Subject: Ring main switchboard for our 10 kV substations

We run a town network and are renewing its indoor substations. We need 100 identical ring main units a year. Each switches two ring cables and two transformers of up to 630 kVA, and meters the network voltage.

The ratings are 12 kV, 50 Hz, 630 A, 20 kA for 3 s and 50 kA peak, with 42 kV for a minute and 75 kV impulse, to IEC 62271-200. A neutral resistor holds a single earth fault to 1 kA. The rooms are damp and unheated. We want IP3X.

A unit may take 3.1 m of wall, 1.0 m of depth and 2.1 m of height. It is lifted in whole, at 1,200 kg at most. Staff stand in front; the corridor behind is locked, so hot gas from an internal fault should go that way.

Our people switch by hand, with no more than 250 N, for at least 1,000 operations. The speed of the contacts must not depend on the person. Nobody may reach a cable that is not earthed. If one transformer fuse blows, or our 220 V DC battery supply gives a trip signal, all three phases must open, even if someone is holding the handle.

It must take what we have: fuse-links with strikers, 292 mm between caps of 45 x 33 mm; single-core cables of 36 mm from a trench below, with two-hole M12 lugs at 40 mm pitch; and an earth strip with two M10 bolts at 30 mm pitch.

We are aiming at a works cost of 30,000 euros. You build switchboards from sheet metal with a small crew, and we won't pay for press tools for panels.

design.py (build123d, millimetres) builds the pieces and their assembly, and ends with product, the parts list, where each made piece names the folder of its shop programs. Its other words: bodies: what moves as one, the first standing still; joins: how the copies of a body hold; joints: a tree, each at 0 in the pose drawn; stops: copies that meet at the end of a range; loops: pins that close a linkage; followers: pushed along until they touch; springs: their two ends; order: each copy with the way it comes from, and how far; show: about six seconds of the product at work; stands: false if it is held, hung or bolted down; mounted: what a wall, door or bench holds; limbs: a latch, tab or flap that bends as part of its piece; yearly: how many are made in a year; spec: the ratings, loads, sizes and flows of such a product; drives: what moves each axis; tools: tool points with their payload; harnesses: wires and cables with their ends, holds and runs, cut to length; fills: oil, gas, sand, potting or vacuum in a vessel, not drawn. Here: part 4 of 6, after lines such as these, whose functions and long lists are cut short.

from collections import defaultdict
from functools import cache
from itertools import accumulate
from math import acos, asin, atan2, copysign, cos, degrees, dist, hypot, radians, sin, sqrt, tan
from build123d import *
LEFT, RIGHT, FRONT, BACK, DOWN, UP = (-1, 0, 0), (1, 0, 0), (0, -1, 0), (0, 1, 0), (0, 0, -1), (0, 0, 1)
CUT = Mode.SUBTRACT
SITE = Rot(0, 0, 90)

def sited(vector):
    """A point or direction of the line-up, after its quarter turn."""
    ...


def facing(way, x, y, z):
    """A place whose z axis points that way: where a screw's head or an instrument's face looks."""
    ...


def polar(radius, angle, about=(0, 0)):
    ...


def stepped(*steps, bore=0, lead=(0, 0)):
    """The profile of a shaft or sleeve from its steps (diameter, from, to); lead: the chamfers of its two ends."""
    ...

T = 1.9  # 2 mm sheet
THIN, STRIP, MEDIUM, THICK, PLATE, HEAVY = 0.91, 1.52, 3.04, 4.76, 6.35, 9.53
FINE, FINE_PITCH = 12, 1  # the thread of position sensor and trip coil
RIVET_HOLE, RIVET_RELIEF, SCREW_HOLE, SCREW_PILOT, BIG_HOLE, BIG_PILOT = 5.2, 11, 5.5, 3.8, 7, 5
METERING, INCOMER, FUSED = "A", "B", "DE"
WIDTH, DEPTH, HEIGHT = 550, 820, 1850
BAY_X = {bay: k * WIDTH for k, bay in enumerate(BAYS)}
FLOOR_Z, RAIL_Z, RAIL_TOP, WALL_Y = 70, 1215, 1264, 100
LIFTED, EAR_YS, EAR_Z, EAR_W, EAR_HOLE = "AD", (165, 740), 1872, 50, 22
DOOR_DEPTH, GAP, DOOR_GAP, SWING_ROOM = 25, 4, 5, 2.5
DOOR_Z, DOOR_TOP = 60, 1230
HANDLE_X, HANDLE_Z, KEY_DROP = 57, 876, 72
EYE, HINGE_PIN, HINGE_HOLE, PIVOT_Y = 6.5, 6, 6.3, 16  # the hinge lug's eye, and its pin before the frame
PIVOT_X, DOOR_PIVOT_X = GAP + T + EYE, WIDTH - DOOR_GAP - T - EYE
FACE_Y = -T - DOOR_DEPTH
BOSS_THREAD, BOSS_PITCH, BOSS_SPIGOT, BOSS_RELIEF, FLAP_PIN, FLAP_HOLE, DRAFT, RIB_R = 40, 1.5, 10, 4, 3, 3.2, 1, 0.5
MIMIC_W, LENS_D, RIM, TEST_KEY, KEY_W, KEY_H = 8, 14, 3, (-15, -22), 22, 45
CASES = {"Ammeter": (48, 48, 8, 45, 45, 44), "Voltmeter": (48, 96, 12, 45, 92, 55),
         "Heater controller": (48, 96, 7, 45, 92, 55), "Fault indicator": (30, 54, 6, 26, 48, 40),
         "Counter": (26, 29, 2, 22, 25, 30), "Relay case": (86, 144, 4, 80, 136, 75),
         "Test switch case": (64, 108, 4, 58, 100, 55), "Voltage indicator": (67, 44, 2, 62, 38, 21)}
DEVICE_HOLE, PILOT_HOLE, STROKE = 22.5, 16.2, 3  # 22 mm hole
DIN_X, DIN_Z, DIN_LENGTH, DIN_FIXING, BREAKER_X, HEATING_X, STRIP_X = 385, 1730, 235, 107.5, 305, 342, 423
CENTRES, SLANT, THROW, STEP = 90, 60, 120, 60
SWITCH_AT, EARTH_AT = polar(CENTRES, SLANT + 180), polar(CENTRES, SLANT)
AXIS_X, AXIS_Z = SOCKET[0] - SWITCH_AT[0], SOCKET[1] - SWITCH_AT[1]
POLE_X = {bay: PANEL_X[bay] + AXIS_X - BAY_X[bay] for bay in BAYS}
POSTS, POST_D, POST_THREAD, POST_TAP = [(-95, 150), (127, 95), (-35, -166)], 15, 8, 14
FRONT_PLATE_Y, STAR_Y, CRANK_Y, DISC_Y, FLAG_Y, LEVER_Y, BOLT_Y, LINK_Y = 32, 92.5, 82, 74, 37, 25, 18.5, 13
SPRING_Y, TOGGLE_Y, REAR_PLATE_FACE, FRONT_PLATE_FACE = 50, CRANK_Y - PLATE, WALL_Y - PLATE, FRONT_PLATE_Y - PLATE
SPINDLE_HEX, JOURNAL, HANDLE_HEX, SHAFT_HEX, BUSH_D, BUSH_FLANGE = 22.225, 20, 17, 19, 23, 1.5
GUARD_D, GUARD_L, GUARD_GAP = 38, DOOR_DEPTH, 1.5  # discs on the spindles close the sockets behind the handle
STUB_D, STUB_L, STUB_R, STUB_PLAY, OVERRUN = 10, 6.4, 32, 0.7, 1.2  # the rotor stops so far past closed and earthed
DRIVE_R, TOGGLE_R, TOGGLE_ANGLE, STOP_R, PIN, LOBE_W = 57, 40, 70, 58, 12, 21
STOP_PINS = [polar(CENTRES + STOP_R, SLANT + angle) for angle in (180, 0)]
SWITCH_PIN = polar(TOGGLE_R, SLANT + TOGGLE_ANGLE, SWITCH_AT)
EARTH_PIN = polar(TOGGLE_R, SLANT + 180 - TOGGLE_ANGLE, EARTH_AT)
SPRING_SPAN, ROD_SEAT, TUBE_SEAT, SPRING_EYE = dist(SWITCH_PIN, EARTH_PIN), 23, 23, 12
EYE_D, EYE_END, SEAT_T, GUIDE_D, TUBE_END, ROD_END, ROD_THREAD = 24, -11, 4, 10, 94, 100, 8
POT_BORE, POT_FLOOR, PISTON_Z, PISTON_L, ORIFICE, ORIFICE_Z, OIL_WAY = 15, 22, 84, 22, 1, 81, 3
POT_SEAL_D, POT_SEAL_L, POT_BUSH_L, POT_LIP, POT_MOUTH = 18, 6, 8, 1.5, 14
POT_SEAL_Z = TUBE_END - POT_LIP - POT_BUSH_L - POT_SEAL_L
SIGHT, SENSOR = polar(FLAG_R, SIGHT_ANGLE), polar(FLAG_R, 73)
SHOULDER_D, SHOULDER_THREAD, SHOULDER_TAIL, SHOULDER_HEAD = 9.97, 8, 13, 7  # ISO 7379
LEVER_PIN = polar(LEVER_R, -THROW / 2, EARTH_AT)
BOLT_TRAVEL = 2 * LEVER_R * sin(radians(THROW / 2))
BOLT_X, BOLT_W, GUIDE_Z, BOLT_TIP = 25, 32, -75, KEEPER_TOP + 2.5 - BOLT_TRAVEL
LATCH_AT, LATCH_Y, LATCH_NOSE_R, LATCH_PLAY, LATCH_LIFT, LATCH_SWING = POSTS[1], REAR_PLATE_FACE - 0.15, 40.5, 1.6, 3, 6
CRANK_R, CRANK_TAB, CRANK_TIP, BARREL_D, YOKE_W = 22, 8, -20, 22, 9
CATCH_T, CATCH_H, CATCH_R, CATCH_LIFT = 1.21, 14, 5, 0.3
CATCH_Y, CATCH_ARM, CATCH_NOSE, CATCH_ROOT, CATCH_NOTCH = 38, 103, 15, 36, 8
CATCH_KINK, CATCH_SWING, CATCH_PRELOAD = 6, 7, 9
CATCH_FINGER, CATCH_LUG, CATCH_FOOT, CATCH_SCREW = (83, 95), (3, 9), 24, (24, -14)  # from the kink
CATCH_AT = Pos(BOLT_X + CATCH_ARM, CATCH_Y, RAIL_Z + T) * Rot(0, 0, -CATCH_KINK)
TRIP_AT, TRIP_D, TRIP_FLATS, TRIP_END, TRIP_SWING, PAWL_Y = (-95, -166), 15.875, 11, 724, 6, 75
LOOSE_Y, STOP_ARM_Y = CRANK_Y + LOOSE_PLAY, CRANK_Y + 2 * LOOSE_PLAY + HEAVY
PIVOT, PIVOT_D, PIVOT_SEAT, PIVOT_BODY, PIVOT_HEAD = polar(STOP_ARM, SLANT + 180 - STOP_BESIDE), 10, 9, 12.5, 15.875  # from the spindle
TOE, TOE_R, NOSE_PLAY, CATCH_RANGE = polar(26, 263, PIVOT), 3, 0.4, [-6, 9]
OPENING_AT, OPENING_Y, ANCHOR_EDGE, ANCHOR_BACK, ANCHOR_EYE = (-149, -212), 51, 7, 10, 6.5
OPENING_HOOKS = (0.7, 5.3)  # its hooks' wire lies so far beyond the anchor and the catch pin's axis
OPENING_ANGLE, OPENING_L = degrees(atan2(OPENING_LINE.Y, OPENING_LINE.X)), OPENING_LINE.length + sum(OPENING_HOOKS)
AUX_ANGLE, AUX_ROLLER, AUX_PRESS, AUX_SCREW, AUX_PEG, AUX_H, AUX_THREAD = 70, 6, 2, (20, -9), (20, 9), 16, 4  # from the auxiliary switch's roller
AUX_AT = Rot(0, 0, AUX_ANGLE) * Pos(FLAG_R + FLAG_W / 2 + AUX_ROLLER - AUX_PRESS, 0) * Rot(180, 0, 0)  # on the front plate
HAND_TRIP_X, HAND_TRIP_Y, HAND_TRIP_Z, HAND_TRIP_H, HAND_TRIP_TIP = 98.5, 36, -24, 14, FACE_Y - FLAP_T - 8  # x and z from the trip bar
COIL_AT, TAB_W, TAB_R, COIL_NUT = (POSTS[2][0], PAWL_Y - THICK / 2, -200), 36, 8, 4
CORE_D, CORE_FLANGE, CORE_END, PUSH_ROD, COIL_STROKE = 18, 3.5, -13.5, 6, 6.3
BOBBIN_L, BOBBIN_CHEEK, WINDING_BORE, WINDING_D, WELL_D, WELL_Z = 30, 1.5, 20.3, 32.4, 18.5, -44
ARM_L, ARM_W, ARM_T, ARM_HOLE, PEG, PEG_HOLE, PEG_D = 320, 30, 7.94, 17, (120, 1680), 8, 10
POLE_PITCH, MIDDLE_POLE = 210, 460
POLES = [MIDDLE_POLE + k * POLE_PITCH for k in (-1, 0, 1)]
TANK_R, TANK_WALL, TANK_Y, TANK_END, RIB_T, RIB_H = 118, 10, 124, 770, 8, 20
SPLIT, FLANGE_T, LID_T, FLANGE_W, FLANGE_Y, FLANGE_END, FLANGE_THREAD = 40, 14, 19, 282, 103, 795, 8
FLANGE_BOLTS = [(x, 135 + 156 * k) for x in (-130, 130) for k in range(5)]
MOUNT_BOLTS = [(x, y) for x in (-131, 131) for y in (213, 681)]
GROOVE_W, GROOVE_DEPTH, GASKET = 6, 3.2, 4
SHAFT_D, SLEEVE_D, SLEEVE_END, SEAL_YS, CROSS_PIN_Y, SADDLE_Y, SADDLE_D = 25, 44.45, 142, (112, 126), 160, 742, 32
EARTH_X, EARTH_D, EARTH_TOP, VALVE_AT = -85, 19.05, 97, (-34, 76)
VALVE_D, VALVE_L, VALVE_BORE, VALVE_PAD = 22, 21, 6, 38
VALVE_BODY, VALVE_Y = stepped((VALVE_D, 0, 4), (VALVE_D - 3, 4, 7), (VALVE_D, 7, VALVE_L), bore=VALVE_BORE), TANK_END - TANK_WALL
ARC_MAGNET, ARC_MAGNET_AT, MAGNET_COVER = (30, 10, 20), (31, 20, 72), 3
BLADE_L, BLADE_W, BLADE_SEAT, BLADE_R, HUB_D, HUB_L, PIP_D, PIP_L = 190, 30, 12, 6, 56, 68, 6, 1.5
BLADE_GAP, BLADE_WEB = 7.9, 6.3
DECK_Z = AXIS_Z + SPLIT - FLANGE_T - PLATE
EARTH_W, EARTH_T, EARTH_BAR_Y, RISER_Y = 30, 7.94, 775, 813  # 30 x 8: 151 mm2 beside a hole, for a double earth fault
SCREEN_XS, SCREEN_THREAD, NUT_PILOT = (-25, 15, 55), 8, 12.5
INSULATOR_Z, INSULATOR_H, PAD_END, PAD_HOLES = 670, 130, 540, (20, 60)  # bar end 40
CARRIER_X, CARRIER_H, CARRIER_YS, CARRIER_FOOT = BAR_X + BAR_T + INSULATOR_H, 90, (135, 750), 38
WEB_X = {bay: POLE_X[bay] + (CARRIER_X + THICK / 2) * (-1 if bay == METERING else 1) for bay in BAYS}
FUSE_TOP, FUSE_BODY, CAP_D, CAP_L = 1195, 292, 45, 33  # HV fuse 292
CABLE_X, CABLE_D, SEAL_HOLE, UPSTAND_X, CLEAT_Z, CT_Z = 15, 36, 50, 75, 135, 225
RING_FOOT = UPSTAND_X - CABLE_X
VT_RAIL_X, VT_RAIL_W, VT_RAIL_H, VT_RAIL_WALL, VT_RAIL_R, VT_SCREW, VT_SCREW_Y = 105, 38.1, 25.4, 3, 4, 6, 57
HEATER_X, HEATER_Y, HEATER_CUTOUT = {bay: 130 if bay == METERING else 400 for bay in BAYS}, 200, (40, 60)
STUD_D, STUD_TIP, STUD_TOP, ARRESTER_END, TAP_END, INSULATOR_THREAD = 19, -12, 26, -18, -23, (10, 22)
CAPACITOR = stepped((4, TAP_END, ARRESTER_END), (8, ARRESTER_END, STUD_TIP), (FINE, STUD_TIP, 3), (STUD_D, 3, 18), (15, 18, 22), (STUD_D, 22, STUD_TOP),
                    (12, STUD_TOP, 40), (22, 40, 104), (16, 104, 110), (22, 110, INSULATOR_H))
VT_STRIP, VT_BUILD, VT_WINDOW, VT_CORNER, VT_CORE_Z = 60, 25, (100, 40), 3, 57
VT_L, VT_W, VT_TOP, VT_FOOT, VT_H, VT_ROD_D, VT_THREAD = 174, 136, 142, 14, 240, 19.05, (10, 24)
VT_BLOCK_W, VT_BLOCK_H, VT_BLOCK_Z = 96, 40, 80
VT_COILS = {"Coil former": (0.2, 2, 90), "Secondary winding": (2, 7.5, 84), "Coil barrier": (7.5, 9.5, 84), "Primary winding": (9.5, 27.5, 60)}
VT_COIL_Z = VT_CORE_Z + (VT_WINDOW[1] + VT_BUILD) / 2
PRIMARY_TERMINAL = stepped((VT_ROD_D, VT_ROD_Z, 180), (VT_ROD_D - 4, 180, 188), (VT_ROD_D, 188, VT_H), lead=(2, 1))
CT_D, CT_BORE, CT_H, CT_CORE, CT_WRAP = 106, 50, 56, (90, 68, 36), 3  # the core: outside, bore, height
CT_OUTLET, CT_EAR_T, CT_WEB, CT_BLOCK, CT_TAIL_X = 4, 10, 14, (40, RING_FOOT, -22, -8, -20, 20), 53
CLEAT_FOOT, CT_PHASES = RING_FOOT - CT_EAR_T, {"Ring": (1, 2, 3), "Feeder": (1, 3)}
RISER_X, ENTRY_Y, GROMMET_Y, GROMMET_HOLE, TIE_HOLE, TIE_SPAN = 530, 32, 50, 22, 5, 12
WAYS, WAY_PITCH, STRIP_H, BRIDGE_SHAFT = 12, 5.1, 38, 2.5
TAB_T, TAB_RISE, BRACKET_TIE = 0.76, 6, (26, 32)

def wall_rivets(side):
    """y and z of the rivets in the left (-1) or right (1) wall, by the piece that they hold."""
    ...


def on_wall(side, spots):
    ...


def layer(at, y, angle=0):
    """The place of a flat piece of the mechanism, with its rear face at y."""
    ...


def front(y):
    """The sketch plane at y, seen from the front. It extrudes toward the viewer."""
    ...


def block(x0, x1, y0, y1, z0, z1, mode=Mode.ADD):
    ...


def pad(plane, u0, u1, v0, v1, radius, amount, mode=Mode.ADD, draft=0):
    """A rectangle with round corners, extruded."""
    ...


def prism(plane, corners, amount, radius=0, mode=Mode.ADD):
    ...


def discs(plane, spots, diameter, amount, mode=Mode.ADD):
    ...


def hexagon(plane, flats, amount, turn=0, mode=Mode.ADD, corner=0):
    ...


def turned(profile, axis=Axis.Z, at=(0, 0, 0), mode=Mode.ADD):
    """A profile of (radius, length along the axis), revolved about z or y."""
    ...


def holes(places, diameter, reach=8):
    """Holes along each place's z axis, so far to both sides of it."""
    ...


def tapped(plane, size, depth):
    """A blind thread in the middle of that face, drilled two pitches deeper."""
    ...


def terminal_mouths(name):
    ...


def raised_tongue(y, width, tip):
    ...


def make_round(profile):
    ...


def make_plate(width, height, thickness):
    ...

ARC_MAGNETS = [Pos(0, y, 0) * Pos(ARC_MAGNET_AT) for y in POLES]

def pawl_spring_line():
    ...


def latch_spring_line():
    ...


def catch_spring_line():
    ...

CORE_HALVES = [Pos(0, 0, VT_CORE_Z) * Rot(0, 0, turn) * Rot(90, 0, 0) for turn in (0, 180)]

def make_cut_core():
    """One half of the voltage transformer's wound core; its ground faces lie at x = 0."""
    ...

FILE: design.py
def round_leg(off, length, mode=Mode.ADD):
    """All that lies within that distance of the core's upper leg."""
    half_w, half_h = VT_STRIP / 2 + off, VT_BUILD / 2 + off
    pad(Plane.YZ.offset(-length / 2), -half_w, half_w, VT_COIL_Z - half_h, VT_COIL_Z + half_h, off, length, mode)


def make_leg_coil(inside, outside, length):
    with BuildPart() as coil:
        round_leg(outside, length)
        round_leg(inside, length, CUT)
    return coil.part


def make_primary_terminal():
    """The primary's outer end is soldered to its foot."""
    with BuildPart() as terminal:
        turned(PRIMARY_TERMINAL)
        tapped(Plane.XY.offset(VT_H), *VT_THREAD)
    return terminal.part


VT_SCREWS = [(s * VT_RAIL_X, -s * VT_SCREW_Y) for s in (-1, 1)]


def make_voltage_transformer():
    """The resin round core, coils and terminals."""
    sheds = [p for z in (170, 192, 214) for p in ((28, z), (42, z + 3), (42, z + 7), (28, z + 14))]
    with BuildPart() as body:
        pad(Plane.XY, -VT_L / 2, VT_L / 2, -VT_W / 2, VT_W / 2, 20, VT_TOP)
        fillet(body.edges().group_by(Axis.Z)[-1], 18)
        pad(Plane.XY, -VT_RAIL_X - 15, VT_RAIL_X + 15, -VT_W / 2, VT_W / 2, 6, VT_FOOT)
        turned([(0, VT_TOP), (36, VT_TOP), *sheds, (16, VT_H - 1), (0, VT_H - 1)])
        discs(Plane.XY, VT_SCREWS, BIG_HOLE, VT_FOOT, CUT)
        for _, outside, length in VT_COILS.values():
            round_leg(outside, length, CUT)
        for half in CORE_HALVES:
            add(half * make_cut_core(), mode=CUT)
        turned(PRIMARY_TERMINAL, mode=CUT)
        add(make_secondary_block(), mode=CUT)
    return body.part


def round_ring_core(off, mode=Mode.ADD, y=0):
    outside, bore, height = CT_CORE
    with BuildSketch(front(y)) as section:
        with Locations(((outside + bore) / 4, 0)):
            Rectangle((outside - bore) / 2 + 2 * off, height + 2 * off)
        if off:
            fillet(section.vertices(), off)
    revolve(section.sketch, Axis((0, y, 0), UP), mode=mode)


def make_ring_core():
    with BuildPart() as core:
        round_ring_core(0)
    return core.part


def make_toroid_winding():
    """Its two ends come out under the terminal block."""
    with BuildPart() as winding:
        round_ring_core(CT_WRAP)
        round_ring_core(0, CUT)
        discs(Plane.YZ.offset(CT_BLOCK[0]), [(sum(CT_BLOCK[2:4]) / 2, 0)], CT_OUTLET, 3 * CT_WRAP, CUT)
    return winding.part


def make_cable_ring(outer, bore, height, foot):
    """A ring round a cable, with its foot toward the gland plate's upstand."""
    with BuildPart() as ring:
        with BuildSketch(Plane.XZ):
            RectangleRounded(outer, height, 4)
            split(bisect_by=Plane.YZ)
        revolve(axis=Axis.Z)
        block(0, foot, -22, 22, 4 - height / 2, height / 2 - 4)
        holes([Pos()], bore, height)
    return ring.part


def make_current_transformer(phases):
    """One block of resin round all three cables, with a core on each of those phases. The cleats' bolts pass through its ears."""
    foot, ring = Plane.YZ.offset(RING_FOOT), make_cable_ring(CT_D, CT_BORE, CT_H, RING_FOOT)
    with BuildPart() as body:
        block(RING_FOOT - CT_WEB, RING_FOOT, POLES[0], POLES[2], 4 - CT_H / 2, CT_H / 2 - 4)
        for y in POLES:
            add(Pos(0, y, 0) * ring)
            pad(foot, y - 22, y + 22, CLEAT_Z - CT_Z - 22, 0, 4, -CT_EAR_T)
        discs(foot, [(y, CLEAT_Z - CT_Z) for y in POLES], 10, -CT_EAR_T, CUT)
        for k in phases:
            round_ring_core(CT_WRAP, CUT, POLES[k - 1])
        add(make_ring_block(phases, False), mode=CUT)
    return body.part


# ---- Bought: fasteners

def shank(d, length):
    turned([(0, 0), (d / 2, 0), (d / 2, 0.5 - length), (d / 2 - 0.5, -length), (0, -length)])


def hex_head(flats, z0, z1):
    hexagon(Plane.XY.offset(z0), flats, z1 - z0)
    turned([(flats / 2 - 0.1, z1), (flats, z1), (flats, z1 - flats / 2)], mode=CUT)


def make_bolt(d, length, washer=0):
    flats, height = {6: (10, 4), 8: (13, 5.3), 10: (16, 6.4)}[d]
    with BuildPart() as bolt:
        hex_head(flats, washer, washer + height)
        if washer:
            turned([(0, 0), (1.15 * d, 0), (1.15 * d, washer - 0.7), (flats / 2 + 1.5, washer), (0, washer)])
        shank(d, length)
    return bolt.part


def make_nut(d, flats, height):
    with BuildPart() as nut:
        hex_head(flats, 0, height)
        Hole(d / 2)
    return nut.part


def make_weld_nut():
    with BuildPart() as nut:
        hex_head(17, 0, 8)
        discs(Plane.XY, [(0, 0)], NUT_PILOT - 0.1, -1.15)
        Hole(5)
    return nut.part


def make_socket_screw(d, length, head, height, top):
    with BuildPart() as screw:
        turned([(0, 0), (head / 2, 0), (head / 2, max(height - (head - top) / 2, 0.15 * height)), (top / 2, height), (0, height)])
        shank(d, length)
        hexagon(Plane.XY.offset(height), 0.6 * d, -0.55 * height, mode=CUT)
    return screw.part


def make_shoulder_screw(shoulder):
    """z = 0 is the end of its 10 mm shoulder."""
    with BuildPart() as screw:
        turned(stepped((SHOULDER_THREAD, -SHOULDER_TAIL, 0), (SHOULDER_D, 0, shoulder), (16, shoulder, shoulder + SHOULDER_HEAD)))
        hexagon(Plane.XY.offset(shoulder + SHOULDER_HEAD), 5, -4, mode=CUT)
    return screw.part


def make_tapping_screw(d, length):
    head, height = 0.95 * d, 0.83 * d
    with BuildPart() as screw:
        turned([(0, -length), (0.1 * d, -length), (d / 2, 0.8 * d - length), (d / 2, 0), (head, 0),
                (head, 0.55 * height), (0.67 * head, height), (0, height)])
        with Locations((0, 0, height)):
            for turn in (0, 90):
                Box(d, 0.2 * d, height, rotation=(0, 0, turn), mode=CUT)
    return screw.part


def make_rivet(grip):
    with BuildPart() as rivet:
        turned([(0, 3), (2.6, 2.2), (4.4, 0), (2.5, 0), (2.5, -grip), (4.4, -grip), (2.6, -grip - 2.2), (0, -grip - 3)])
    return rivet.part


def make_dowel(d, length):
    with BuildPart() as dowel:
        turned(stepped((d, 0, length)))
        chamfer(dowel.edges().filter_by(GeomType.CIRCLE), min(d, length) / 10)
    return dowel.part


def make_e_clip(groove, outer, thickness):
    with BuildPart() as clip:
        turned(stepped((outer, 0, thickness), bore=groove))
        block(0, outer, -0.42 * groove, 0.42 * groove, 0, thickness, CUT)
    return clip.part


def make_o_ring():
    with BuildPart() as ring:
        Torus(SHAFT_D / 2 + 1.5, 1.5)
    return ring.part


def make_spindle_bush():
    with BuildPart() as bush:
        turned(stepped((BUSH_D, -6, 0), (30, 0, BUSH_FLANGE), bore=JOURNAL))
    return bush.part


# ---- Bought: fittings of the front; z = 0 is the panel's face

def catches(hole, width):
    """Two spring catches behind a hole of that height."""
    for s in (-1, 1):
        prism(Plane.YZ.offset(-width / 2), [(s * (hole / 2 - 0.3), -T), (s * (hole / 2 + 0.5), -T), (s * (hole / 2 - 0.3), -T - 3.5)], width)

def make_instrument(name):
    """A flush case that two spring catches hold in its cut-out."""
    w, h, proud, cut_w, cut_h, depth = CASES[name]
    framed = name in ("Relay case", "Test switch case")
    with BuildPart() as case:
        block(0.2 - cut_w / 2, cut_w / 2 - 0.2, 0.2 - cut_h / 2, cut_h / 2 - 0.2, -depth, 0)
        catches(cut_h, 10)
        if framed:
            pad(Plane.XY, -w / 2, w / 2, -h / 2, h / 2, 1, proud)
            block(RIM - w / 2, w / 2 - RIM, RIM - h / 2, h / 2 - RIM, proud - 1, proud, CUT)
        else:
            block(-w / 2, w / 2, -h / 2, h / 2, 0, proud)
            chamfer(case.edges().group_by(Axis.Z)[-1], min(1.5, proud / 3))
        if name == "Voltmeter":
            block(-15, 17, -36, 38, proud - 1, proud, CUT)
            block(-12, 14, 20, 28, proud - 3, proud, CUT)
            block(-15, 17, -21, -19, proud - 3, proud, CUT)
            discs(Plane.XY.offset(proud - 1), [(1, -29), (1, 10)], 4, 1)
        elif name == "Relay case":
            block(-14, 34, 34, 62, proud - 2, proud, CUT)
            discs(Plane.XY.offset(proud - 1), [(-28, 58 - 9 * k) for k in range(6)], 4, 1)
            with Locations((0, -32, proud - 1)), GridLocations(22, 20, 3, 3):
                Box(13, 10, 2)
        elif name == "Test switch case":
            block(-22, 22, 18, 46, proud - 2, proud, CUT)
            with Locations((*TEST_KEY, proud - 1)):
                Box(KEY_W + 0.4, KEY_H + 0.4, 2 * (STROKE + 5), mode=CUT)
        else:
            block(5 - w / 2, w / 2 - 5, 5 - h / 2, h / 2 - 5, proud - 1, proud, CUT)
        terminal_mouths(name)
    return case.part


def make_label_holder():
    with BuildPart() as holder:
        pad(Plane.XY, -12, 12, -27.5, 27.5, 1.5, 8)
        block(-8, 8, -24, 24, 7, 8, CUT)
    return holder.part


def make_lamp():
    with BuildPart() as lamp:
        turned(stepped((20, -38, -14), (22, -14, 0), (25, 0, 4), (20, 4, 13)))  # 22 mm device
        fillet(lamp.edges().sort_by(Axis.Z)[-1], 4)
        block(-10, 10, -10, -8, -38, -24, CUT)
        terminal_mouths("Red lamp")
    return lamp.part


def make_pilot():
    with BuildPart() as pilot:
        turned(stepped((16, -32, 0), (21, 0, 3), (18, 3, 11)))
        fillet(pilot.edges().sort_by(Axis.Z)[-1], 4)
        catches(PILOT_HOLE, 2.4)
        terminal_mouths("Red pilot")
    return pilot.part


def make_button_body():
    with BuildPart() as body:
        turned(stepped((20, -42, -14), (22, -14, 0), (26, 0, 8)))  # 22 mm device
        chamfer(body.edges().sort_by(Axis.Z)[-1], 1.5)
        discs(Plane.XY.offset(1), [(0, 0)], 19.4, 7, CUT)
        block(-10, 10, 8, 10, -42, -28, CUT)
        terminal_mouths("Button body")
    return body.part


def make_button_cap():
    with BuildPart() as cap:
        turned(stepped((19, 1 + STROKE, 13)))
        fillet(cap.edges().sort_by(Axis.Z)[-1], 2)
    return cap.part


def latch_spindle(diameter, face, seat, square):
    """The spindle of a quarter-turn lock, down to the square on which its cam is screwed."""
    discs(Plane.XY.offset(face), [(0, 0)], diameter, -face - seat)
    block(-square / 2, square / 2, -square / 2, square / 2, 0.1 - seat - MEDIUM, -seat)
    discs(Plane.XY.offset(-seat - MEDIUM), [(0, 0)], 6 if square > 6 else 3, 12, CUT)


def make_handle_plate():
    """A ring nut holds it, and a peg behind its key keeps it from turning."""
    with BuildPart() as plate:
        pad(Plane.XY, -15, 15, -91, 25, 3, 8)
        chamfer(plate.edges().group_by(Axis.Z)[-1], 2)
        discs(Plane.XY, [(0, 0)], BARREL_D, 0.2 - DOOR_DEPTH)
        Hole(6.1)
        turned(stepped((20, 8, 9.5), bore=14), at=(0, -KEY_DROP, 0))
        block(-1, 1, -KEY_DROP - 4, -KEY_DROP + 4, 7.2, 8, CUT)
        discs(Plane.XY, [(0, -KEY_DROP)], SCREW_HOLE - 0.3, -2 * T)
    return plate.part


def make_handle():
    with BuildPart() as handle:
        pad(Plane.XY.offset(8.1), -9, 9, -57, 14, 3, 4)
        chamfer(handle.edges().group_by(Axis.Z)[-1], 1)
        latch_spindle(12, 8.1, DOOR_DEPTH + T, 8)
    return handle.part


def make_lock_body(collar, height, thread, bore):
    with BuildPart() as body:
        turned(stepped((thread, -20, 0), (collar, 0, height), bore=bore))
        chamfer(body.edges().group_by(Axis.Z)[-1].sort_by(SortBy.LENGTH)[-1], height / 5)
    return body.part


def make_knob():
    with BuildPart() as knob:
        turned(stepped((26, 14.1, 25)))
        fillet(knob.edges().sort_by(Axis.Z)[-1], 2.5)
        latch_spindle(12, 14.1, -FACE_Y, 8)
    return knob.part


def make_lock_plug():
    with BuildPart() as plug:
        turned(stepped((9, 2.1, 3.5)))
        latch_spindle(7.2, 2.1, STRIP - FACE_Y, 5)
        block(-0.5, 0.5, -2.5, 2.5, 0, 4, CUT)
    return plug.part


# ---- Bought: inside

def make_din_rail():
    """DIN rail 35 x 7.5."""
    half = [(13.5, 0), (13.5, 6.5), (17.5, 6.5), (17.5, 7.5), (12.5, 7.5), (12.5, 1)]
    with BuildPart() as rail:
        prism(Plane.YZ.offset(-DIN_LENGTH / 2), half + [(-y, z) for y, z in half[::-1]], DIN_LENGTH)
        with BuildSketch():
            with GridLocations(25, 0, 8, 1):
                SlotOverall(15, 5.3)
        extrude(amount=1, mode=CUT)
        discs(Plane.XY, [(-DIN_FIXING, 0), (DIN_FIXING, 0)], RIVET_HOLE, 1, CUT)
    return rail.part


def din_device(half, width):
    """A device of that half outline on a DIN foot; z = 0 is the front face of the rail's lips."""
    half = [(17.65, 0), (17.65, -1.2), (16.3, -1.2), (16.3, -2), (18, -4), (half[0][0], -4), *half]
    prism(Plane.YZ.offset(-width / 2), half + [(-y, z) for y, z in half[::-1]], width)


def make_breaker():
    with BuildPart() as breaker:
        din_device([(44, 44), (22.5, 44), (22.5, 62)], 35.6)
        block(-15, 15, 2, 10, 62, 69)
        discs(Plane.XY.offset(44), [(x, y) for x in (-9, 9) for y in (-34, 34)], 7, -6, CUT)
        terminal_mouths("Control breaker")
    return breaker.part


def make_terminal_strip():
    with BuildPart() as strip:
        din_device([(22, 26), (12, STRIP_H)], 2 * WAYS * WAY_PITCH + 2)
        with Locations((0, 0, STRIP_H)), GridLocations(WAY_PITCH, 14, 2 * WAYS, 2):
            Cylinder(1.7, 10, mode=CUT)
        with Locations((0, 0, STRIP_H)), GridLocations(WAY_PITCH, 0, 2 * WAYS, 1):
            Cylinder(BRIDGE_SHAFT / 2, 20, mode=CUT)
        terminal_mouths("Terminal strip")
    return strip.part


def make_suppressor():
    """It plugs into the bridge shafts of the trip coil's two terminals."""
    with BuildPart() as plug:
        pad(Plane.XY, -WAY_PITCH, WAY_PITCH, -5, 5, 1, 20)
        discs(Plane.XY, [(s * WAY_PITCH / 2, 0) for s in (-1, 1)], BRIDGE_SHAFT, -8)
    return plug.part


def make_sensor_capacitor():
    size, depth = INSULATOR_THREAD
    with BuildPart() as capacitor:
        turned(CAPACITOR)
        discs(Plane.XY.offset(INSULATOR_H), [(0, 0)], size, -depth, CUT)
    return capacitor.part


def make_fuse():
    """HV fuse 292, hanging from z = 0 with its striker up."""
    lower = -CAP_L - FUSE_BODY
    with BuildPart() as fuse:
        turned(stepped((CAP_D, lower - CAP_L, lower), (53, lower, -CAP_L), (CAP_D, -CAP_L, 0), (8, 0, 2)))
    return fuse.part


def make_cable_cleat():
    with BuildPart() as cleat:
        add(make_cable_ring(64, CABLE_D, 44, CLEAT_FOOT))
        discs(Plane.YZ.offset(CLEAT_FOOT), [(0, 0)], 8, -15, CUT)
    return cleat.part


def make_cable_seal():
    neck = SEAL_HOLE / 2
    with BuildPart() as seal:
        turned([(neck - 3, -2), (neck + 1.5, -2), (neck + 1.5, 0), (neck, 0), (neck, MEDIUM), (neck + 4, MEDIUM), (neck + 4, 6),
                (CABLE_D / 2 + 1, 24), (0, 24), (0, 22), (CABLE_D / 2 - 1, 22), (neck - 3, 6)])
    return seal.part


def make_grommet():
    return make_round(stepped((GROMMET_HOLE + 4, -2, 0), (GROMMET_HOLE, 0, T), (GROMMET_HOLE + 4, T, T + 2), bore=GROMMET_HOLE - 5, lead=(1.2, 1.2)))


def make_earth_tab():
    """The origin lies under its tip."""
    with BuildPart() as tab:
        pad(Plane.XY, -38, -20, -9, 9, 2, TAB_T)
        raised_tongue(0, 6.3, 0)  # blade 6.3 x 0.8, DIN 46244
    return tab.part


def make_secondary_block():
    """Its tails reach both ends of the secondary; those of its third terminal earth the primary's inner end and the core."""
    back = Plane.YZ.offset(VT_L / 2 - 4)
    tails = [(s * (VT_STRIP / 2 + 5.5), VT_COIL_Z, VT_COILS["Secondary winding"][2] / 2) for s in (-1, 1)]
    tails += [(-VT_STRIP / 2 - 13, VT_COIL_Z, VT_COILS["Primary winding"][2] / 2), (0, VT_CORE_Z + 10, VT_WINDOW[0] / 2 + VT_BUILD)]
    with BuildPart() as terminals:
        pad(back, -VT_BLOCK_W / 2, VT_BLOCK_W / 2, VT_BLOCK_Z - VT_BLOCK_H / 2, VT_BLOCK_Z + VT_BLOCK_H / 2, 3, 20)
        for y, z, x in tails:
            discs(back, [(y, z)], 2.5, x - back.origin.X)
        terminal_mouths("Secondary block")
    return terminals.part


def make_ring_block(phases, mouths=True):
    """It sits on the first winding, whose ends are soldered to it; a pair of tails reaches each of the others. Its fourth terminal is their star."""
    x0, x1, y0, y1, z0, z1 = CT_BLOCK
    with BuildPart() as terminals:
        block(x0, x1, POLES[0] + y0, POLES[0] + y1, z0, z1)
        for k in phases[1:]:
            for z in (12 - 8 * k, 8 * k - 12):
                block(CT_TAIL_X - 1, CT_TAIL_X + 1, POLES[0] + y1, POLES[k - 1], z - 1, z + 1)
                block(x0, CT_TAIL_X + 1, POLES[k - 1], POLES[k - 1] + 2, z - 1, z + 1)
        for k in phases:
            round_ring_core(CT_WRAP, CUT, POLES[k - 1])
        if mouths:
            terminal_mouths("Ring block")
    return terminals.part


def make_heater():
    """Its terminal box clips into the floor."""
    w, h = HEATER_CUTOUT
    with BuildPart() as heater:
        block(0.2 - w / 2, w / 2 - 0.2, 0.2 - h / 2, h / 2 - 0.2, -6, 0)
        catches(h, 10)
        pad(Plane.XY, -30, 30, -35, 35, 3, 26)
        block(-6, 6, -34, 34, 26, 100)
        with Locations((0, 0, 70)), GridLocations(0, 11, 1, 7):
            Box(60, 2, 60)
        terminal_mouths("Heater")
    return heater.part


def make_rod_seal():
    """A U-cup, drawn with its lips free; they face the oil at z = 0."""
    inner, outer, flare, middle = GUIDE_D / 2, POT_SEAL_D / 2, 0.3, POT_SEAL_L / 2
    return make_round([(inner - flare, 0), (inner + 1, 0), ((inner + outer) / 2, middle), (outer - 1, 0), (outer + flare, 0),
                       (outer, middle), (outer, POT_SEAL_L), (inner, POT_SEAL_L), (inner, middle)])


def make_position_sensor():
    """It sees the flag only while the switch is closed."""
    with BuildPart() as sensor:
        turned(stepped((12, 0, 26), (9, 26, 30)))
        hexagon(Plane.XY.offset(PLATE + 0.5), 17, 4)
    return sensor.part


def make_auxiliary_switch():
    """The origin lies under its roller, on the face that it is screwed to."""
    with BuildPart() as case:
        pad(Plane.XY, 11, 42, -15, 15, 2, AUX_H)
        discs(Plane.YZ.offset(11), [(0, 5)], 6.2, 4 + STROKE, CUT)
        discs(Plane.XY, [AUX_SCREW], 4.3, AUX_H, CUT)
        discs(Plane.XY, [AUX_PEG], 4.9, -3)
    return case.part


def make_auxiliary_roller():
    with BuildPart() as roller:
        discs(Plane.XY.offset(1), [(0, 0)], 2 * AUX_ROLLER, 8)
        discs(Plane.YZ, [(0, 5)], 6, 15)
    return roller.part


def make_filling_valve():
    """Its knurled body is cast into the lid."""
    with BuildPart() as valve:
        turned(VALVE_BODY)
        hexagon(Plane.XY.offset(VALVE_L), 19, 7)
        turned(stepped((14, VALVE_L + 7, VALVE_L + 18)))
    return valve.part


def make_arc_magnet():
    return make_plate(*ARC_MAGNET)


# ---- Where each copy goes, and in which order

PLACES, BODIES = defaultdict(list), {"frame": []}
JOINS, JOINTS, STOPS, LOOPS, FOLLOWERS, LIMBS, SPRINGS, DRIVES = [], [], [], [], [], [], [], []


class Unit:
    """What is built on a bench of its own: its datum in the line-up, its copies and its steps."""

    def __init__(self, name, datum):
        self.name, self.datum, self.copies, self.steps = name, datum, [], []

    def place(self, piece, *places):
        first = len(PLACES[piece])
        PLACES[piece] += [SITE * self.datum * at for at in places or [Pos()]]
        names = [f"{piece}-{k + 1}" for k in range(first, len(PLACES[piece]))]
        self.copies += names
        return names

    def step(self, names, way=UP, travel=60, path=(), **words):
        how = {"path": [sited(move) for move in path]} if path else {"from": sited(way), "travel": travel}
        self.steps.append({"put": names, **how, **words} if self.steps else {"put": names})
        return names

    def put(self, piece, *places, **how):
        return self.step(self.place(piece, *places), **how)

    def form(self, piece, how, *places):
        """It is wound or poured where it lies."""
        self.steps.append({"put": self.place(piece, *places), "in_place": how})
        return self.steps[-1]["put"]

    def fasten(self, piece, places, travel=45, then=()):
        """Screws, nuts and rivets come along their own axes, all of one way in one step; then: the further moves outward."""
        ways = defaultdict(list)
        for at in places:
            ways[tuple(round(v, 4) + 0 for v in Plane(self.datum * at).z_dir)].append(at)
        return [name for way, ats in ways.items()
                for name in self.put(piece, *ats, way=way, travel=travel, path=then and [Vector(way) * travel, *then])]

    def rivet(self, piece, places, *sheets):
        """Each rivet is upset over those sheets."""
        rivets = self.fasten(piece, places)
        for sheet in sheets:
            join(rivets, sheet, "stake")

    def take(self, unit, **how):
        self.copies += unit.copies
        self.steps.append({"group": unit.name, "steps": unit.steps})
        self.step(["@" + unit.name], **how)

    def about(self, datum):
        """The same unit, with places measured from another datum."""
        view = Unit(self.name, datum)
        view.copies, view.steps = self.copies, self.steps
        return view

    def point(self, x, y, z):
        return list((self.datum * Pos(x, y, z)).position)


def join(these, those, how):
    """Pair by pair, or each of these to the one of those."""
    JOINS.extend([a, b, how] for a, b in zip(these, those * len(these)))


def lock(screws, nuts):
    """What is screwed in where it turns, shakes or is only set."""
    join(screws, nuts, "glue")  # medium thread locker, which a key undoes


def joint(name, copies, kind, on, at, axis, span, **words):
    BODIES[name] = list(copies)
    JOINTS.append({"name": name, "type": kind, "on": on, "moves": name, "at": sited(at), "axis": sited(axis), "range": span, **words})


def loop(first, second, at, **words):
    LOOPS.append({"between": [first, second], "at": sited(at), "axis": sited(FRONT), **words})


def stops(name, ends, between):
    STOPS.extend({"joint": name, "at": end, "between": between} for end in ends)


def build_side_wall(bay, name, carries):
    """The right one has the duct. The one that the bars stand on has the carrier and its three insulators."""
    wall, inward = Unit(f"{name.lower()} {bay}", Pos(BAY_X[bay], 0, 0)), RIGHT if name == "Left wall" else LEFT
    sheet = wall.put(name)
    if inward == LEFT:
        join(wall.put("Duct", way=inward), sheet, "weld")  # spot welds
        if bay in LIFTED:
            join(wall.put("Lifting bar", Pos(WIDTH - T - PLATE, 0, 0), way=inward), sheet, "weld")  # MIG fillets
    if carries:
        join(wall.put(f"Carrier {bay}", way=inward), sheet, "weld")  # MIG fillets
        for k, y in enumerate(POLES, 1):
            insulator = Unit(f"insulator {bay}{k}", poles_datum(bay) * facing(LEFT, CARRIER_X, y, INSULATOR_Z))
            join(insulator.put("Sensor capacitor"), insulator.form("Keyed insulator" if bay in FUSED else "Post insulator", "poured"), "overmould")
            wall.take(insulator, way=inward)
            if bay in FUSED:
                lock(wall.fasten("Stud nut", [facing(RIGHT, WEB_X[bay] + THICK / 2, y, INSULATOR_Z)]), insulator.copies[:1])
    return wall


def build_bolt_catch(bay, cubicle, sheet):
    root, name = cubicle.about(cubicle.datum * Pos(POLE_X[bay], 0, 0) * CATCH_AT), f"bolt catch {bay}"
    catch = root.put("Bolt catch", path=[(0, 0, 100), (-40, 0, 0), (0, -80, 0)])
    root.fasten("Sheet screw", [Pos(*CATCH_SCREW, CATCH_T)])
    LIMBS.append({"name": name, "of": catch[0], "box": [[-CATCH_ARM - 5, -3 * CATCH_NOSE, -2 * CATCH_H], [-1, CATCH_T, 2 * CATCH_H]],
                  "at": sited(root.point(0, 0, CATCH_H / 2)), "axis": sited(UP), "range": [0, CATCH_SWING]})
    stops(name, [CATCH_SWING], [name, *sheet])
    fixed, tip = (sited(root.point(x, y, CATCH_H / 2)) for x, y in ((CATCH_ROOT - 1, 0), polar(CATCH_FINGER[1], 180 + CATCH_KINK)))
    SPRINGS.append({"copy": catch[0], "from": ["frame", fixed], "to": [name, tip]})


def build_shell(bay, cubicle):
    """Returns the cable door's upper lug and the wall that the door shuts on."""
    hinge = Pos(DOOR_PIVOT_X, -PIVOT_Y, 0)
    floor = Unit(f"floor {bay}", cubicle.datum)
    sheet = floor.put(f"Floor {bay}")
    lugs = floor.put("Hinge lug", hinge * Pos(0, 0, DOOR_Z - THICK), way=FRONT)
    join(lugs, sheet, "weld")  # MIG fillets
    if bay == METERING:
        rails = [Pos(POLE_X[bay], MIDDLE_POLE, FLOOR_Z) * Rot(0, 0, turn) * Pos(-VT_RAIL_X, -MIDDLE_POLE, 0) for turn in (0, 180)]
        join(floor.put("Transformer rail", *rails), sheet, "weld")
    join(floor.put("Door pin", hinge * Pos(0, 0, DOOR_Z - THICK)), lugs, "press")
    join(floor.fasten("Earth nut", [facing(DOWN, POLE_X[bay] + EARTH_X, EARTH_BAR_Y, FLOOR_Z - T)]), sheet, "weld")  # projection weld
    if bay == METERING:
        join(floor.put("Grommet", Pos(RISER_X, ENTRY_Y, FLOOR_Z - T)), sheet, "snap")
    join(floor.put("Heater", Pos(HEATER_X[bay], HEATER_Y, FLOOR_Z)), sheet, "snap")

    wall = Unit(f"front wall {bay}", cubicle.datum)
    sheet = wall.put(f"Front wall {bay}")
    lugs = wall.put("Hinge lug", hinge * Pos(0, 0, DOOR_TOP - T - 0.5 - THICK), way=FRONT)
    join(lugs, sheet, "weld")
    if bay == METERING:
        join(wall.fasten("Handle peg", [layer(PEG, WALL_Y)]), sheet, "weld")  # projection weld
    join(wall.put("Door pin", hinge * Pos(0, 0, DOOR_TOP - T - 0.5 - THICK)), lugs, "press")
    join(wall.put("Grommet", Pos(RISER_X, GROMMET_Y, RAIL_Z)), sheet, "snap")

    left, right = build_side_wall(bay, "Left wall", bay == METERING), build_side_wall(bay, "Right wall", bay != METERING)
    cubicle.take(left)
    cubicle.take(floor, way=RIGHT, travel=WIDTH)
    deck = cubicle.put(f"Deck {bay}", way=RIGHT, travel=WIDTH)
    for unit in (wall, right):
        cubicle.take(unit, way=RIGHT, travel=WIDTH)
    for side, unit in ((-1, left), (1, right)):
        for piece, sheet in (("floor", floor.copies[:1]), ("front wall", wall.copies[:1]), ("deck", deck)):
            cubicle.rivet("Shell rivet", on_wall(side, wall_rivets(side)[piece]), unit.copies[:1], sheet)
    build_bolt_catch(bay, cubicle, wall.copies[:1])
    return lugs, left.copies[:1]


def axis_datum(bay):
    return Pos(BAY_X[bay] + POLE_X[bay], 0, AXIS_Z)


def poles_datum(bay):
    """On the floor under the switch's axis. In the metering cubicle the bars face the other way."""
    turn = Pos(0, 2 * MIDDLE_POLE, 0) * Rot(0, 0, 180) if bay == METERING else Pos()
    return Pos(BAY_X[bay] + POLE_X[bay], 0, 0) * turn


def build_switch(bay, cubicle):
    """Returns the copies that turn with the rotor."""
    datum, poles = axis_datum(bay), [Pos(0, y, 0) for y in POLES]
    rotor = Unit(f"rotor {bay}", datum * Rot(0, STEP - 90, 0))
    rotor.put("Rotor")
    x, z = polar(BLADE_L, 90 - STEP)
    for way in (FRONT, BACK):
        seats = [facing(way, 0, y + way[1] * BLADE_GAP / 2, 0) for y in POLES]
        rotor.put("Blade", *seats, path=[Vector(way) * (THICK + PIP_L + 0.2), (x, 0, z)])
        rotor.put("Contact spring", *[at * Pos(0, 0, THICK) for at in seats], path=[(x, 0, z)])  # squeezed past its two pegs

    lid = Unit(f"lid {bay}", datum)
    shell = lid.put("Upper housing")  # each housing is cast round its inserts, which the order puts into it
    join(lid.put("Upper terminal", *poles), shell, "overmould")
    earth = Unit(f"earth knives {bay}", datum * Pos(EARTH_X, MIDDLE_POLE, 0))
    join(earth.put("Earth bridge"), earth.put("Earth contact", way=DOWN), "solder")  # silver-brazed with a torch
    lid.take(earth, way=DOWN, travel=80)
    join(earth.copies, shell, "overmould")
    join(lid.put("Arc magnet", *ARC_MAGNETS, way=DOWN), shell, "overmould")
    port = facing(BACK, VALVE_AT[0], VALVE_Y, VALVE_AT[1])
    join(lid.fasten("Filling valve", [port]), shell, "overmould")

    switch = Unit(f"switch {bay}", datum)
    shell = switch.put("Lower housing")
    join(switch.put("Lower terminal", *poles, travel=280), shell, "overmould")
    join(switch.put("Shaft sleeve", way=FRONT), shell, "overmould")
    join(switch.put("Desiccant", facing(FRONT, -58, TANK_END - TANK_WALL, -20), travel=120), shell, "glue")
    switch.put("Shaft seal", *[facing(FRONT, 0, y, 0) for y in SEAL_YS], way=FRONT)
    turning = list(rotor.copies)
    rotor.fasten("Rear bush", [facing(BACK, 0, SADDLE_Y, 0)])
    switch.take(rotor, travel=120)
    turning += switch.put("Drive shaft", way=FRONT, travel=90)
    pin = switch.fasten("Cross pin", [Rot(0, STEP - 90, 0) * Pos(0, CROSS_PIN_Y, -25)], 90)
    join(pin, turning[-1:], "press")
    switch.put("Gasket", Pos(0, 0, SPLIT - GROOVE_DEPTH))
    switch.take(lid, travel=80)
    switch.put("Clamp frame", Pos(0, 0, DECK_Z - AXIS_Z), path=[(0, 0, -25), (0, 0, -230)])
    switch.fasten("Flange bolt", [Pos(x, y, SPLIT + LID_T) for x, y in FLANGE_BOLTS])

    cubicle.take(switch, path=[(0, 0, 150), (0, 38, 0), (0, 0, 500)])
    cubicle.fasten("Mount bolt", [facing(DOWN, POLE_X[bay] + x, y, DECK_Z - T) for x, y in MOUNT_BOLTS])
    return turning + pin


def leg_spring(unit, piece, seat, line, fixed, moving):
    spring = unit.fasten(piece, [seat], 150)
    start, end = (sited((unit.datum * seat * Pos(tip)).position) for tip in (line[0] @ 0.08, line[-1] @ 0.5))
    SPRINGS.append({"copy": spring[0], "from": [fixed, start], "to": [moving, end]})
    return spring


def press_drive_pins(unit, crank, at, angles):
    pins = unit.put("Drive pin", *[layer(polar(DRIVE_R, angle, at), STAR_Y - 0.5) for angle in angles], way=BACK)
    join(pins, crank, "press")
    return pins


def build_spindle(bay, name, at, flipped):
    """The earthing spindle has the same cranks, turned over. Returns the unit, its cranks and its drive pins."""
    def seat(y):
        return layer(at, y - PLATE, SLANT) * Rot(0, 180, 0) if flipped else layer(at, y, SLANT)

    unit = Unit(f"{name.lower()} {bay}", axis_datum(bay))
    spindle = unit.put(name, Pos(at[0], 0, at[1]))
    drive = unit.put("Drive crank", seat(CRANK_Y), way=BACK)
    toggle = unit.put("Toggle crank", seat(TOGGLE_Y), way=FRONT, travel=150)
    join(drive + toggle, spindle, "weld")  # TIG; the hexagon carries the torque
    join(unit.fasten("Crank pin", [layer(EARTH_PIN if flipped else SWITCH_PIN, TOGGLE_Y - PLATE)]), toggle, "weld")
    return unit, drive + toggle, press_drive_pins(unit, drive, at, (SLANT + 180, SLANT + 180 - THROW) if flipped else (SLANT, SLANT + THROW))


def build_fused_spindle(bay):
    """Trip-free: once the catch is out, the opening spring throws the loose crank back, wherever the spindle is held.

    Turning the spindle back to open lets the catch drop in again.
    """
    release, name, at = f"release {bay}", f"trip catch {bay}", tuple(Vector(SWITCH_AT) + Vector(PIVOT))
    loose = Unit(f"loose crank {bay}", axis_datum(bay))
    crank = loose.put("Loose crank", layer(SWITCH_AT, LOOSE_Y, SLANT))
    pins = press_drive_pins(loose, crank, SWITCH_AT, (SLANT, SLANT + THROW))
    catch = loose.fasten("Trip catch", [layer(SWITCH_AT, TOGGLE_Y)])
    leg_spring(loose, "Catch spring", layer(at, TOGGLE_Y - PLATE), catch_spring_line(), release, name)
    join(loose.fasten("Catch pin", [layer(at, LOOSE_Y - PLATE)]), crank, "press")
    unit = Unit(f"fused spindle {bay}", loose.datum)
    spindle = unit.put("Fused spindle", Pos(SWITCH_AT[0], 0, SWITCH_AT[1]))
    toggle = unit.fasten("Notched crank", [layer(SWITCH_AT, TOGGLE_Y, SLANT)], 150)
    join(toggle + unit.fasten("Crank pin", [layer(SWITCH_PIN, TOGGLE_Y - PLATE)]), spindle + toggle, "weld")  # TIG, from the front
    unit.take(loose, way=BACK)
    arm = unit.put("Stop arm", layer(SWITCH_AT, STOP_ARM_Y, SLANT), way=BACK)
    join(arm, spindle, "press")
    joint(release, [c for c in loose.copies if c not in catch], "hinge", f"switch {bay}", unit.point(SWITCH_AT[0], CRANK_Y, SWITCH_AT[1]), FRONT,
          [0, THROW], after={f"earth {bay}": 0, f"switch {bay}": THROW, f"trip coil {bay}": COIL_STROKE}, holds_by=catch + toggle)
    joint(name, catch, "hinge", release, unit.point(at[0], TOGGLE_Y, at[1]), FRONT, CATCH_RANGE)
    return unit, arm + toggle + crank, pins


def build_trip_coil(bay, bench):
    """With its nut slackened it slides out of the rear plate's fork, and out past the mechanism's side. Returns the plunger."""
    name, datum = f"trip coil {bay}", bench.datum * Pos(*COIL_AT)
    spool = Unit(f"trip winding {bay}", datum * Pos(0, 0, -CORE_FLANGE - BOBBIN_L))
    bobbin = spool.put("Coil bobbin")
    join(spool.form("Trip winding", "wound", Pos(0, 0, BOBBIN_CHEEK)), bobbin, "glue")  # dipped in varnish
    coil = Unit(name, datum)
    case = coil.put("Coil case")
    coil.take(spool)
    plunger = coil.put("Plunger")
    core = coil.put("Coil core")
    join(core, case, "press")
    lock(coil.put("Coil nut", Pos(0, 0, PLATE)), core)
    clear = (TAB_W + FINE) / 2 + 1
    bench.take(coil, path=[(0, -clear, 0), (clear, 0, 0), (0, clear, 0), (200, 0, 0), (0, 0, 110), (0, -120, 0)])
    joint(name, plunger, "slide", "frame", coil.point(0, 0, CORE_END - COIL_STROKE), UP, [0, COIL_STROKE])
    stops(name, [0], plunger + case)
    stops(name, [COIL_STROKE], plunger + core)
    DRIVES.append({"joint": name, "by": case + plunger, "rated": 145, "peak": 220, "speed": 400, "brake": False})
    return plunger


def build_trip(bay, bench, toggle, post):
    """A fuse's striker lifts its paddle, and so turns the pawl onto the catch's toe. Returns the pawl."""
    name, seat = f"trip {bay}", layer(TRIP_AT, PAWL_Y)
    bar = bench.put("Trip bar", Pos(TRIP_AT[0], 0, TRIP_AT[1]), way=FRONT, travel=800)
    leg_spring(bench, "Pawl spring", seat, pawl_spring_line(), "frame", name)
    pawl = bench.fasten("Trip pawl", [seat], 150)
    paddles = bench.put("Trip paddle", *[layer(TRIP_AT, y + PLATE / 2) for y in POLES], way=DOWN)
    foot = layer(OPENING_AT, OPENING_Y, OPENING_ANGLE) * facing(RIGHT, -OPENING_HOOKS[0], 0, 0) * Rot(0, 0, 90)
    start, end = (sited((bench.datum * foot * Pos(0, 0, z)).position) for z in (0, OPENING_L))
    SPRINGS.append({"copy": bench.put("Opening spring", foot, path=[(0, 0, 2), (0, -25, 0), (20, 0, 80), (0, -120, 0)])[0],
                    "from": ["frame", start], "to": [f"release {bay}", end]})
    lever = bench.fasten("Trip lever", [layer(TRIP_AT, HAND_TRIP_Y)], 150)
    join(pawl + paddles + lever, bar, "glue")
    joint(name, bar + pawl + paddles + lever, "hinge", "frame", bench.point(TRIP_AT[0], PAWL_Y, TRIP_AT[1]), FRONT, [0, TRIP_SWING])
    stops(name, (0, TRIP_SWING), pawl + post)
    FOLLOWERS.append({"joint": f"trip catch {bay}", "between": BODIES[f"trip catch {bay}"] + toggle + pawl, "toward": -1})
    return pawl


def build_auxiliary_switch(bay, cover, disc):
    """The rim of the position flag holds its two contacts shut only while the blades are on the knives."""
    name, seat = f"auxiliary switch {bay}", layer((0, 0), FRONT_PLATE_Y) * AUX_AT
    roller = cover.step(cover.place("Auxiliary switch", seat) + cover.place("Auxiliary roller", seat), BACK)[1:]
    cover.fasten("Switch screw", [seat * Pos(*AUX_SCREW, AUX_H)])
    joint(name, roller, "slide", "frame", list((cover.datum * seat * Pos(13, 0, 5)).position), tuple(Plane(seat).x_dir), [0, STROKE])
    FOLLOWERS.append({"joint": name, "between": roller + disc, "toward": -1})

def build_mechanism(bay, cubicle, turning):
    bench = cubicle.about(axis_datum(bay))
    switch, earth = f"switch {bay}", f"earth {bay}"

    rear = Unit(f"rear plate {bay}", bench.datum)
    plate = rear.put("Rear plate", layer((0, 0), WALL_Y))
    join(rear.fasten("Spindle bush", [layer(at, REAR_PLATE_FACE) for at in (SWITCH_AT, EARTH_AT)]), plate, "press")
    stop_pins = rear.fasten("Stop pin", [layer(at, WALL_Y) for at in STOP_PINS])
    join(stop_pins, plate, "press")
    name = f"open latch {bay}"
    latch = rear.fasten("Open latch", [layer((0, 0), LATCH_Y)], 90)
    posts = rear.fasten("Post", [layer(at, REAR_PLATE_FACE) for at in POSTS])
    join(posts, plate, "press")
    leg_spring(rear, "Latch spring", layer(LATCH_AT, LATCH_Y - HEAVY), latch_spring_line(), "frame", name)
    joint(name, latch, "hinge", "frame", bench.point(LATCH_AT[0], LATCH_Y, LATCH_AT[1]), FRONT, [0, LATCH_SWING])
    stops(name, (0, LATCH_SWING), latch + stop_pins[1:])
    bench.take(rear, path=[(0, -35, 0), (0, 0, 55), (15 if bay in FUSED else 5, 0, 0), (0, -100, 0)])
    for x, z in POSTS:
        bench.fasten("Nut", [facing(BACK, x, WALL_Y + T, z)], 12, [(0, 0, 320)] if z > 0 else [(0, 0, -120), (0, -150, 0)])

    star = bench.fasten("Star wheel", [layer((0, 0), STAR_Y, SLANT)], 110)
    turning += star
    spindles = [build_fused_spindle(bay) if bay in FUSED else build_spindle(bay, "Switch spindle", SWITCH_AT, False),
                build_spindle(bay, "Earthing spindle", EARTH_AT, True)]
    for unit, _, _ in spindles:
        bench.take(unit, way=FRONT, travel=180)
    disc = bench.fasten("Position disc", [layer((0, 0), DISC_Y, SLANT - 90)], 150)
    turning += disc + bench.put("Shaft clip", layer((0, 0), DISC_Y - MEDIUM), way=LEFT, travel=22)
    joint(f"rotor {bay}", turning, "hinge", "frame", bench.point(0, STAR_Y, 0), FRONT, [-STEP - OVERRUN, STEP + OVERRUN])
    stops(f"rotor {bay}", JOINTS[-1]["range"], star + plate)
    FOLLOWERS.extend({"joint": f"rotor {bay}", "between": star + pins, "pushed": True} for *_, pins in spindles[::-1])
    FOLLOWERS.append({"joint": name, "between": latch + spindles[1][2][:1] + star, "toward": -1})

    ends = [Pos(x, SPRING_Y, z) * Rot(0, turn - SLANT, 0) * Rot(0, 0, 90) for (x, z), turn in ((SWITCH_PIN, 90), (EARTH_PIN, 270))]
    strut = Unit(f"toggle spring {bay}", bench.datum)
    rod, along = strut.put("Spring rod", ends[0]), tuple(Plane(ends[0]).z_dir)
    bush, seal, piston, spring, tube = (strut.put(piece, ends[end] * Pos(0, 0, z), way=along, travel=110) for piece, end, z in (
        ("Rod bush", 1, POT_SEAL_Z + POT_SEAL_L), ("Rod seal", 1, POT_SEAL_Z), ("Piston", 0, PISTON_Z), ("Toggle spring", 1, TUBE_SEAT),
        ("Spring tube", 1, 0)))
    join(spring, tube, "press")
    join(tube, bush, "crimp")
    lock(piston, rod)
    bench.take(strut, way=FRONT, travel=140)
    clips = bench.put("Pin clip", *[layer(at, SPRING_Y - SPRING_EYE / 2 - 0.1) for at in (SWITCH_PIN, EARTH_PIN)], way=LEFT, travel=18)
    (x0, z0), (x1, z1) = SWITCH_PIN, EARTH_PIN
    loop(f"spring tube {bay}", earth, bench.point(x1, SPRING_Y, z1))
    seats = [sited((bench.datum * end * Pos(0, 0, seat)).position) for end, seat in zip(ends, (ROD_SEAT, TUBE_SEAT))]
    SPRINGS.append({"copy": spring[0], "from": [f"spring rod {bay}", seats[0]], "to": [f"spring tube {bay}", seats[1]]})

    if bay in FUSED:
        pawl = build_trip(bay, bench, spindles[0][1][1:2], posts[2:])

    cover = Unit(f"front plate {bay}", bench.datum)
    plate = cover.put("Front plate", layer((0, 0), FRONT_PLATE_Y))
    join(cover.fasten("Spindle bush", [facing(BACK, x, FRONT_PLATE_Y, z) for x, z in (SWITCH_AT, EARTH_AT)]), plate, "press")
    if bay in FUSED:
        build_auxiliary_switch(bay, cover, disc)
    else:
        lock(cover.fasten("Position sensor", [layer(SENSOR, FRONT_PLATE_Y + 0.5)]), plate)
    bench.take(cover, way=FRONT, travel=120)
    bench.fasten("Bolt", [layer(at, FRONT_PLATE_FACE) for at in POSTS])
    lever = bench.fasten("Earthing lever", [layer(EARTH_AT, LEVER_Y, -THROW / 2)], 100)
    join(lever, spindles[1][0].copies[:1], "press")
    if bay in FUSED:
        build_lower_earth(bay, bench)
        lifter = build_trip_coil(bay, bench)  # the fuses' strikers lift the pawl too
        FOLLOWERS.insert(0, {"joint": f"trip {bay}", "between": pawl + lifter, "toward": -1})
        stops(f"release {bay}", (0, THROW), spindles[0][1][2:] + stop_pins[:1])
    loose = BODIES.get(f"release {bay}", []) + BODIES.get(f"trip catch {bay}", [])

    for name, (unit, cranks, _), at, axis, more, pin in zip((switch, earth), spindles, (SWITCH_AT, EARTH_AT), (BACK, FRONT),
                                                            (clips[:1], clips[1:] + lever), stop_pins):
        joint(name, [c for c in unit.copies if c not in loose] + more, "hinge", "frame", bench.point(at[0], SPRING_Y, at[1]), axis, [0, THROW],
              after={switch: 0, f"flap {bay}": 90} if name == earth else {earth: 0})
        stops(name, [THROW] if name == switch and loose else (0, THROW), [cranks[0], pin])
    joint(f"spring rod {bay}", rod + piston, "hinge", switch, bench.point(x0, SPRING_Y, z0), FRONT, [-30, 150])
    joint(f"spring tube {bay}", tube + spring + seal + bush, "slide", f"spring rod {bay}", bench.point(x1, SPRING_Y, z1), along, [-23, 4])


def build_door_bolt(bay, cubicle):
    bench, name = cubicle.about(axis_datum(bay)), f"door bolt {bay}"
    bolt = bench.put("Door bolt", layer((0, 0), BOLT_Y), path=[(0, 0, 91), (72, 0, 0), (0, 0, 60), (0, -100, 0)])
    guide = bench.fasten("Long shoulder screw", [layer((BOLT_X, GUIDE_Z), FRONT_PLATE_FACE)])
    pin, number = bench.fasten("Long shoulder screw", [layer(LEVER_PIN, LEVER_Y - PLATE)]), len(PLACES["Door bolt"])
    BODIES[f"earth {bay}"] += pin
    lock(guide, [f"Front plate-{number}"])
    lock(pin, [f"Earthing lever-{number}"])
    joint(name, bolt, "slide", "frame", bench.point(BOLT_X, BOLT_Y, GUIDE_Z), UP, [0, BOLT_TRAVEL])
    stops(name, (0, BOLT_TRAVEL), bolt + guide)
    loop(name, f"earth {bay}", bench.point(LEVER_PIN[0], BOLT_Y - THICK / 2, LEVER_PIN[1]), type="slot", along=sited(RIGHT))


def build_guards(bay, cubicle):
    """Each disc turns close behind its socket, so that no wire of 2.5 gets past the spindle."""
    bench = cubicle.about(axis_datum(bay))
    for body, piece, at, end in ((f"switch {bay}", "Switch guard", SWITCH_AT, FACE_Y + BOSS_SPIGOT),
                                 (f"earth {bay}", "Earthing guard", EARTH_AT, FACE_Y + T + GUARD_L)):
        guard = bench.fasten(piece, [layer(at, end + GUARD_GAP + MEDIUM)], 100)
        join(guard, BODIES[body][:1], "press")
        BODIES[body] += guard
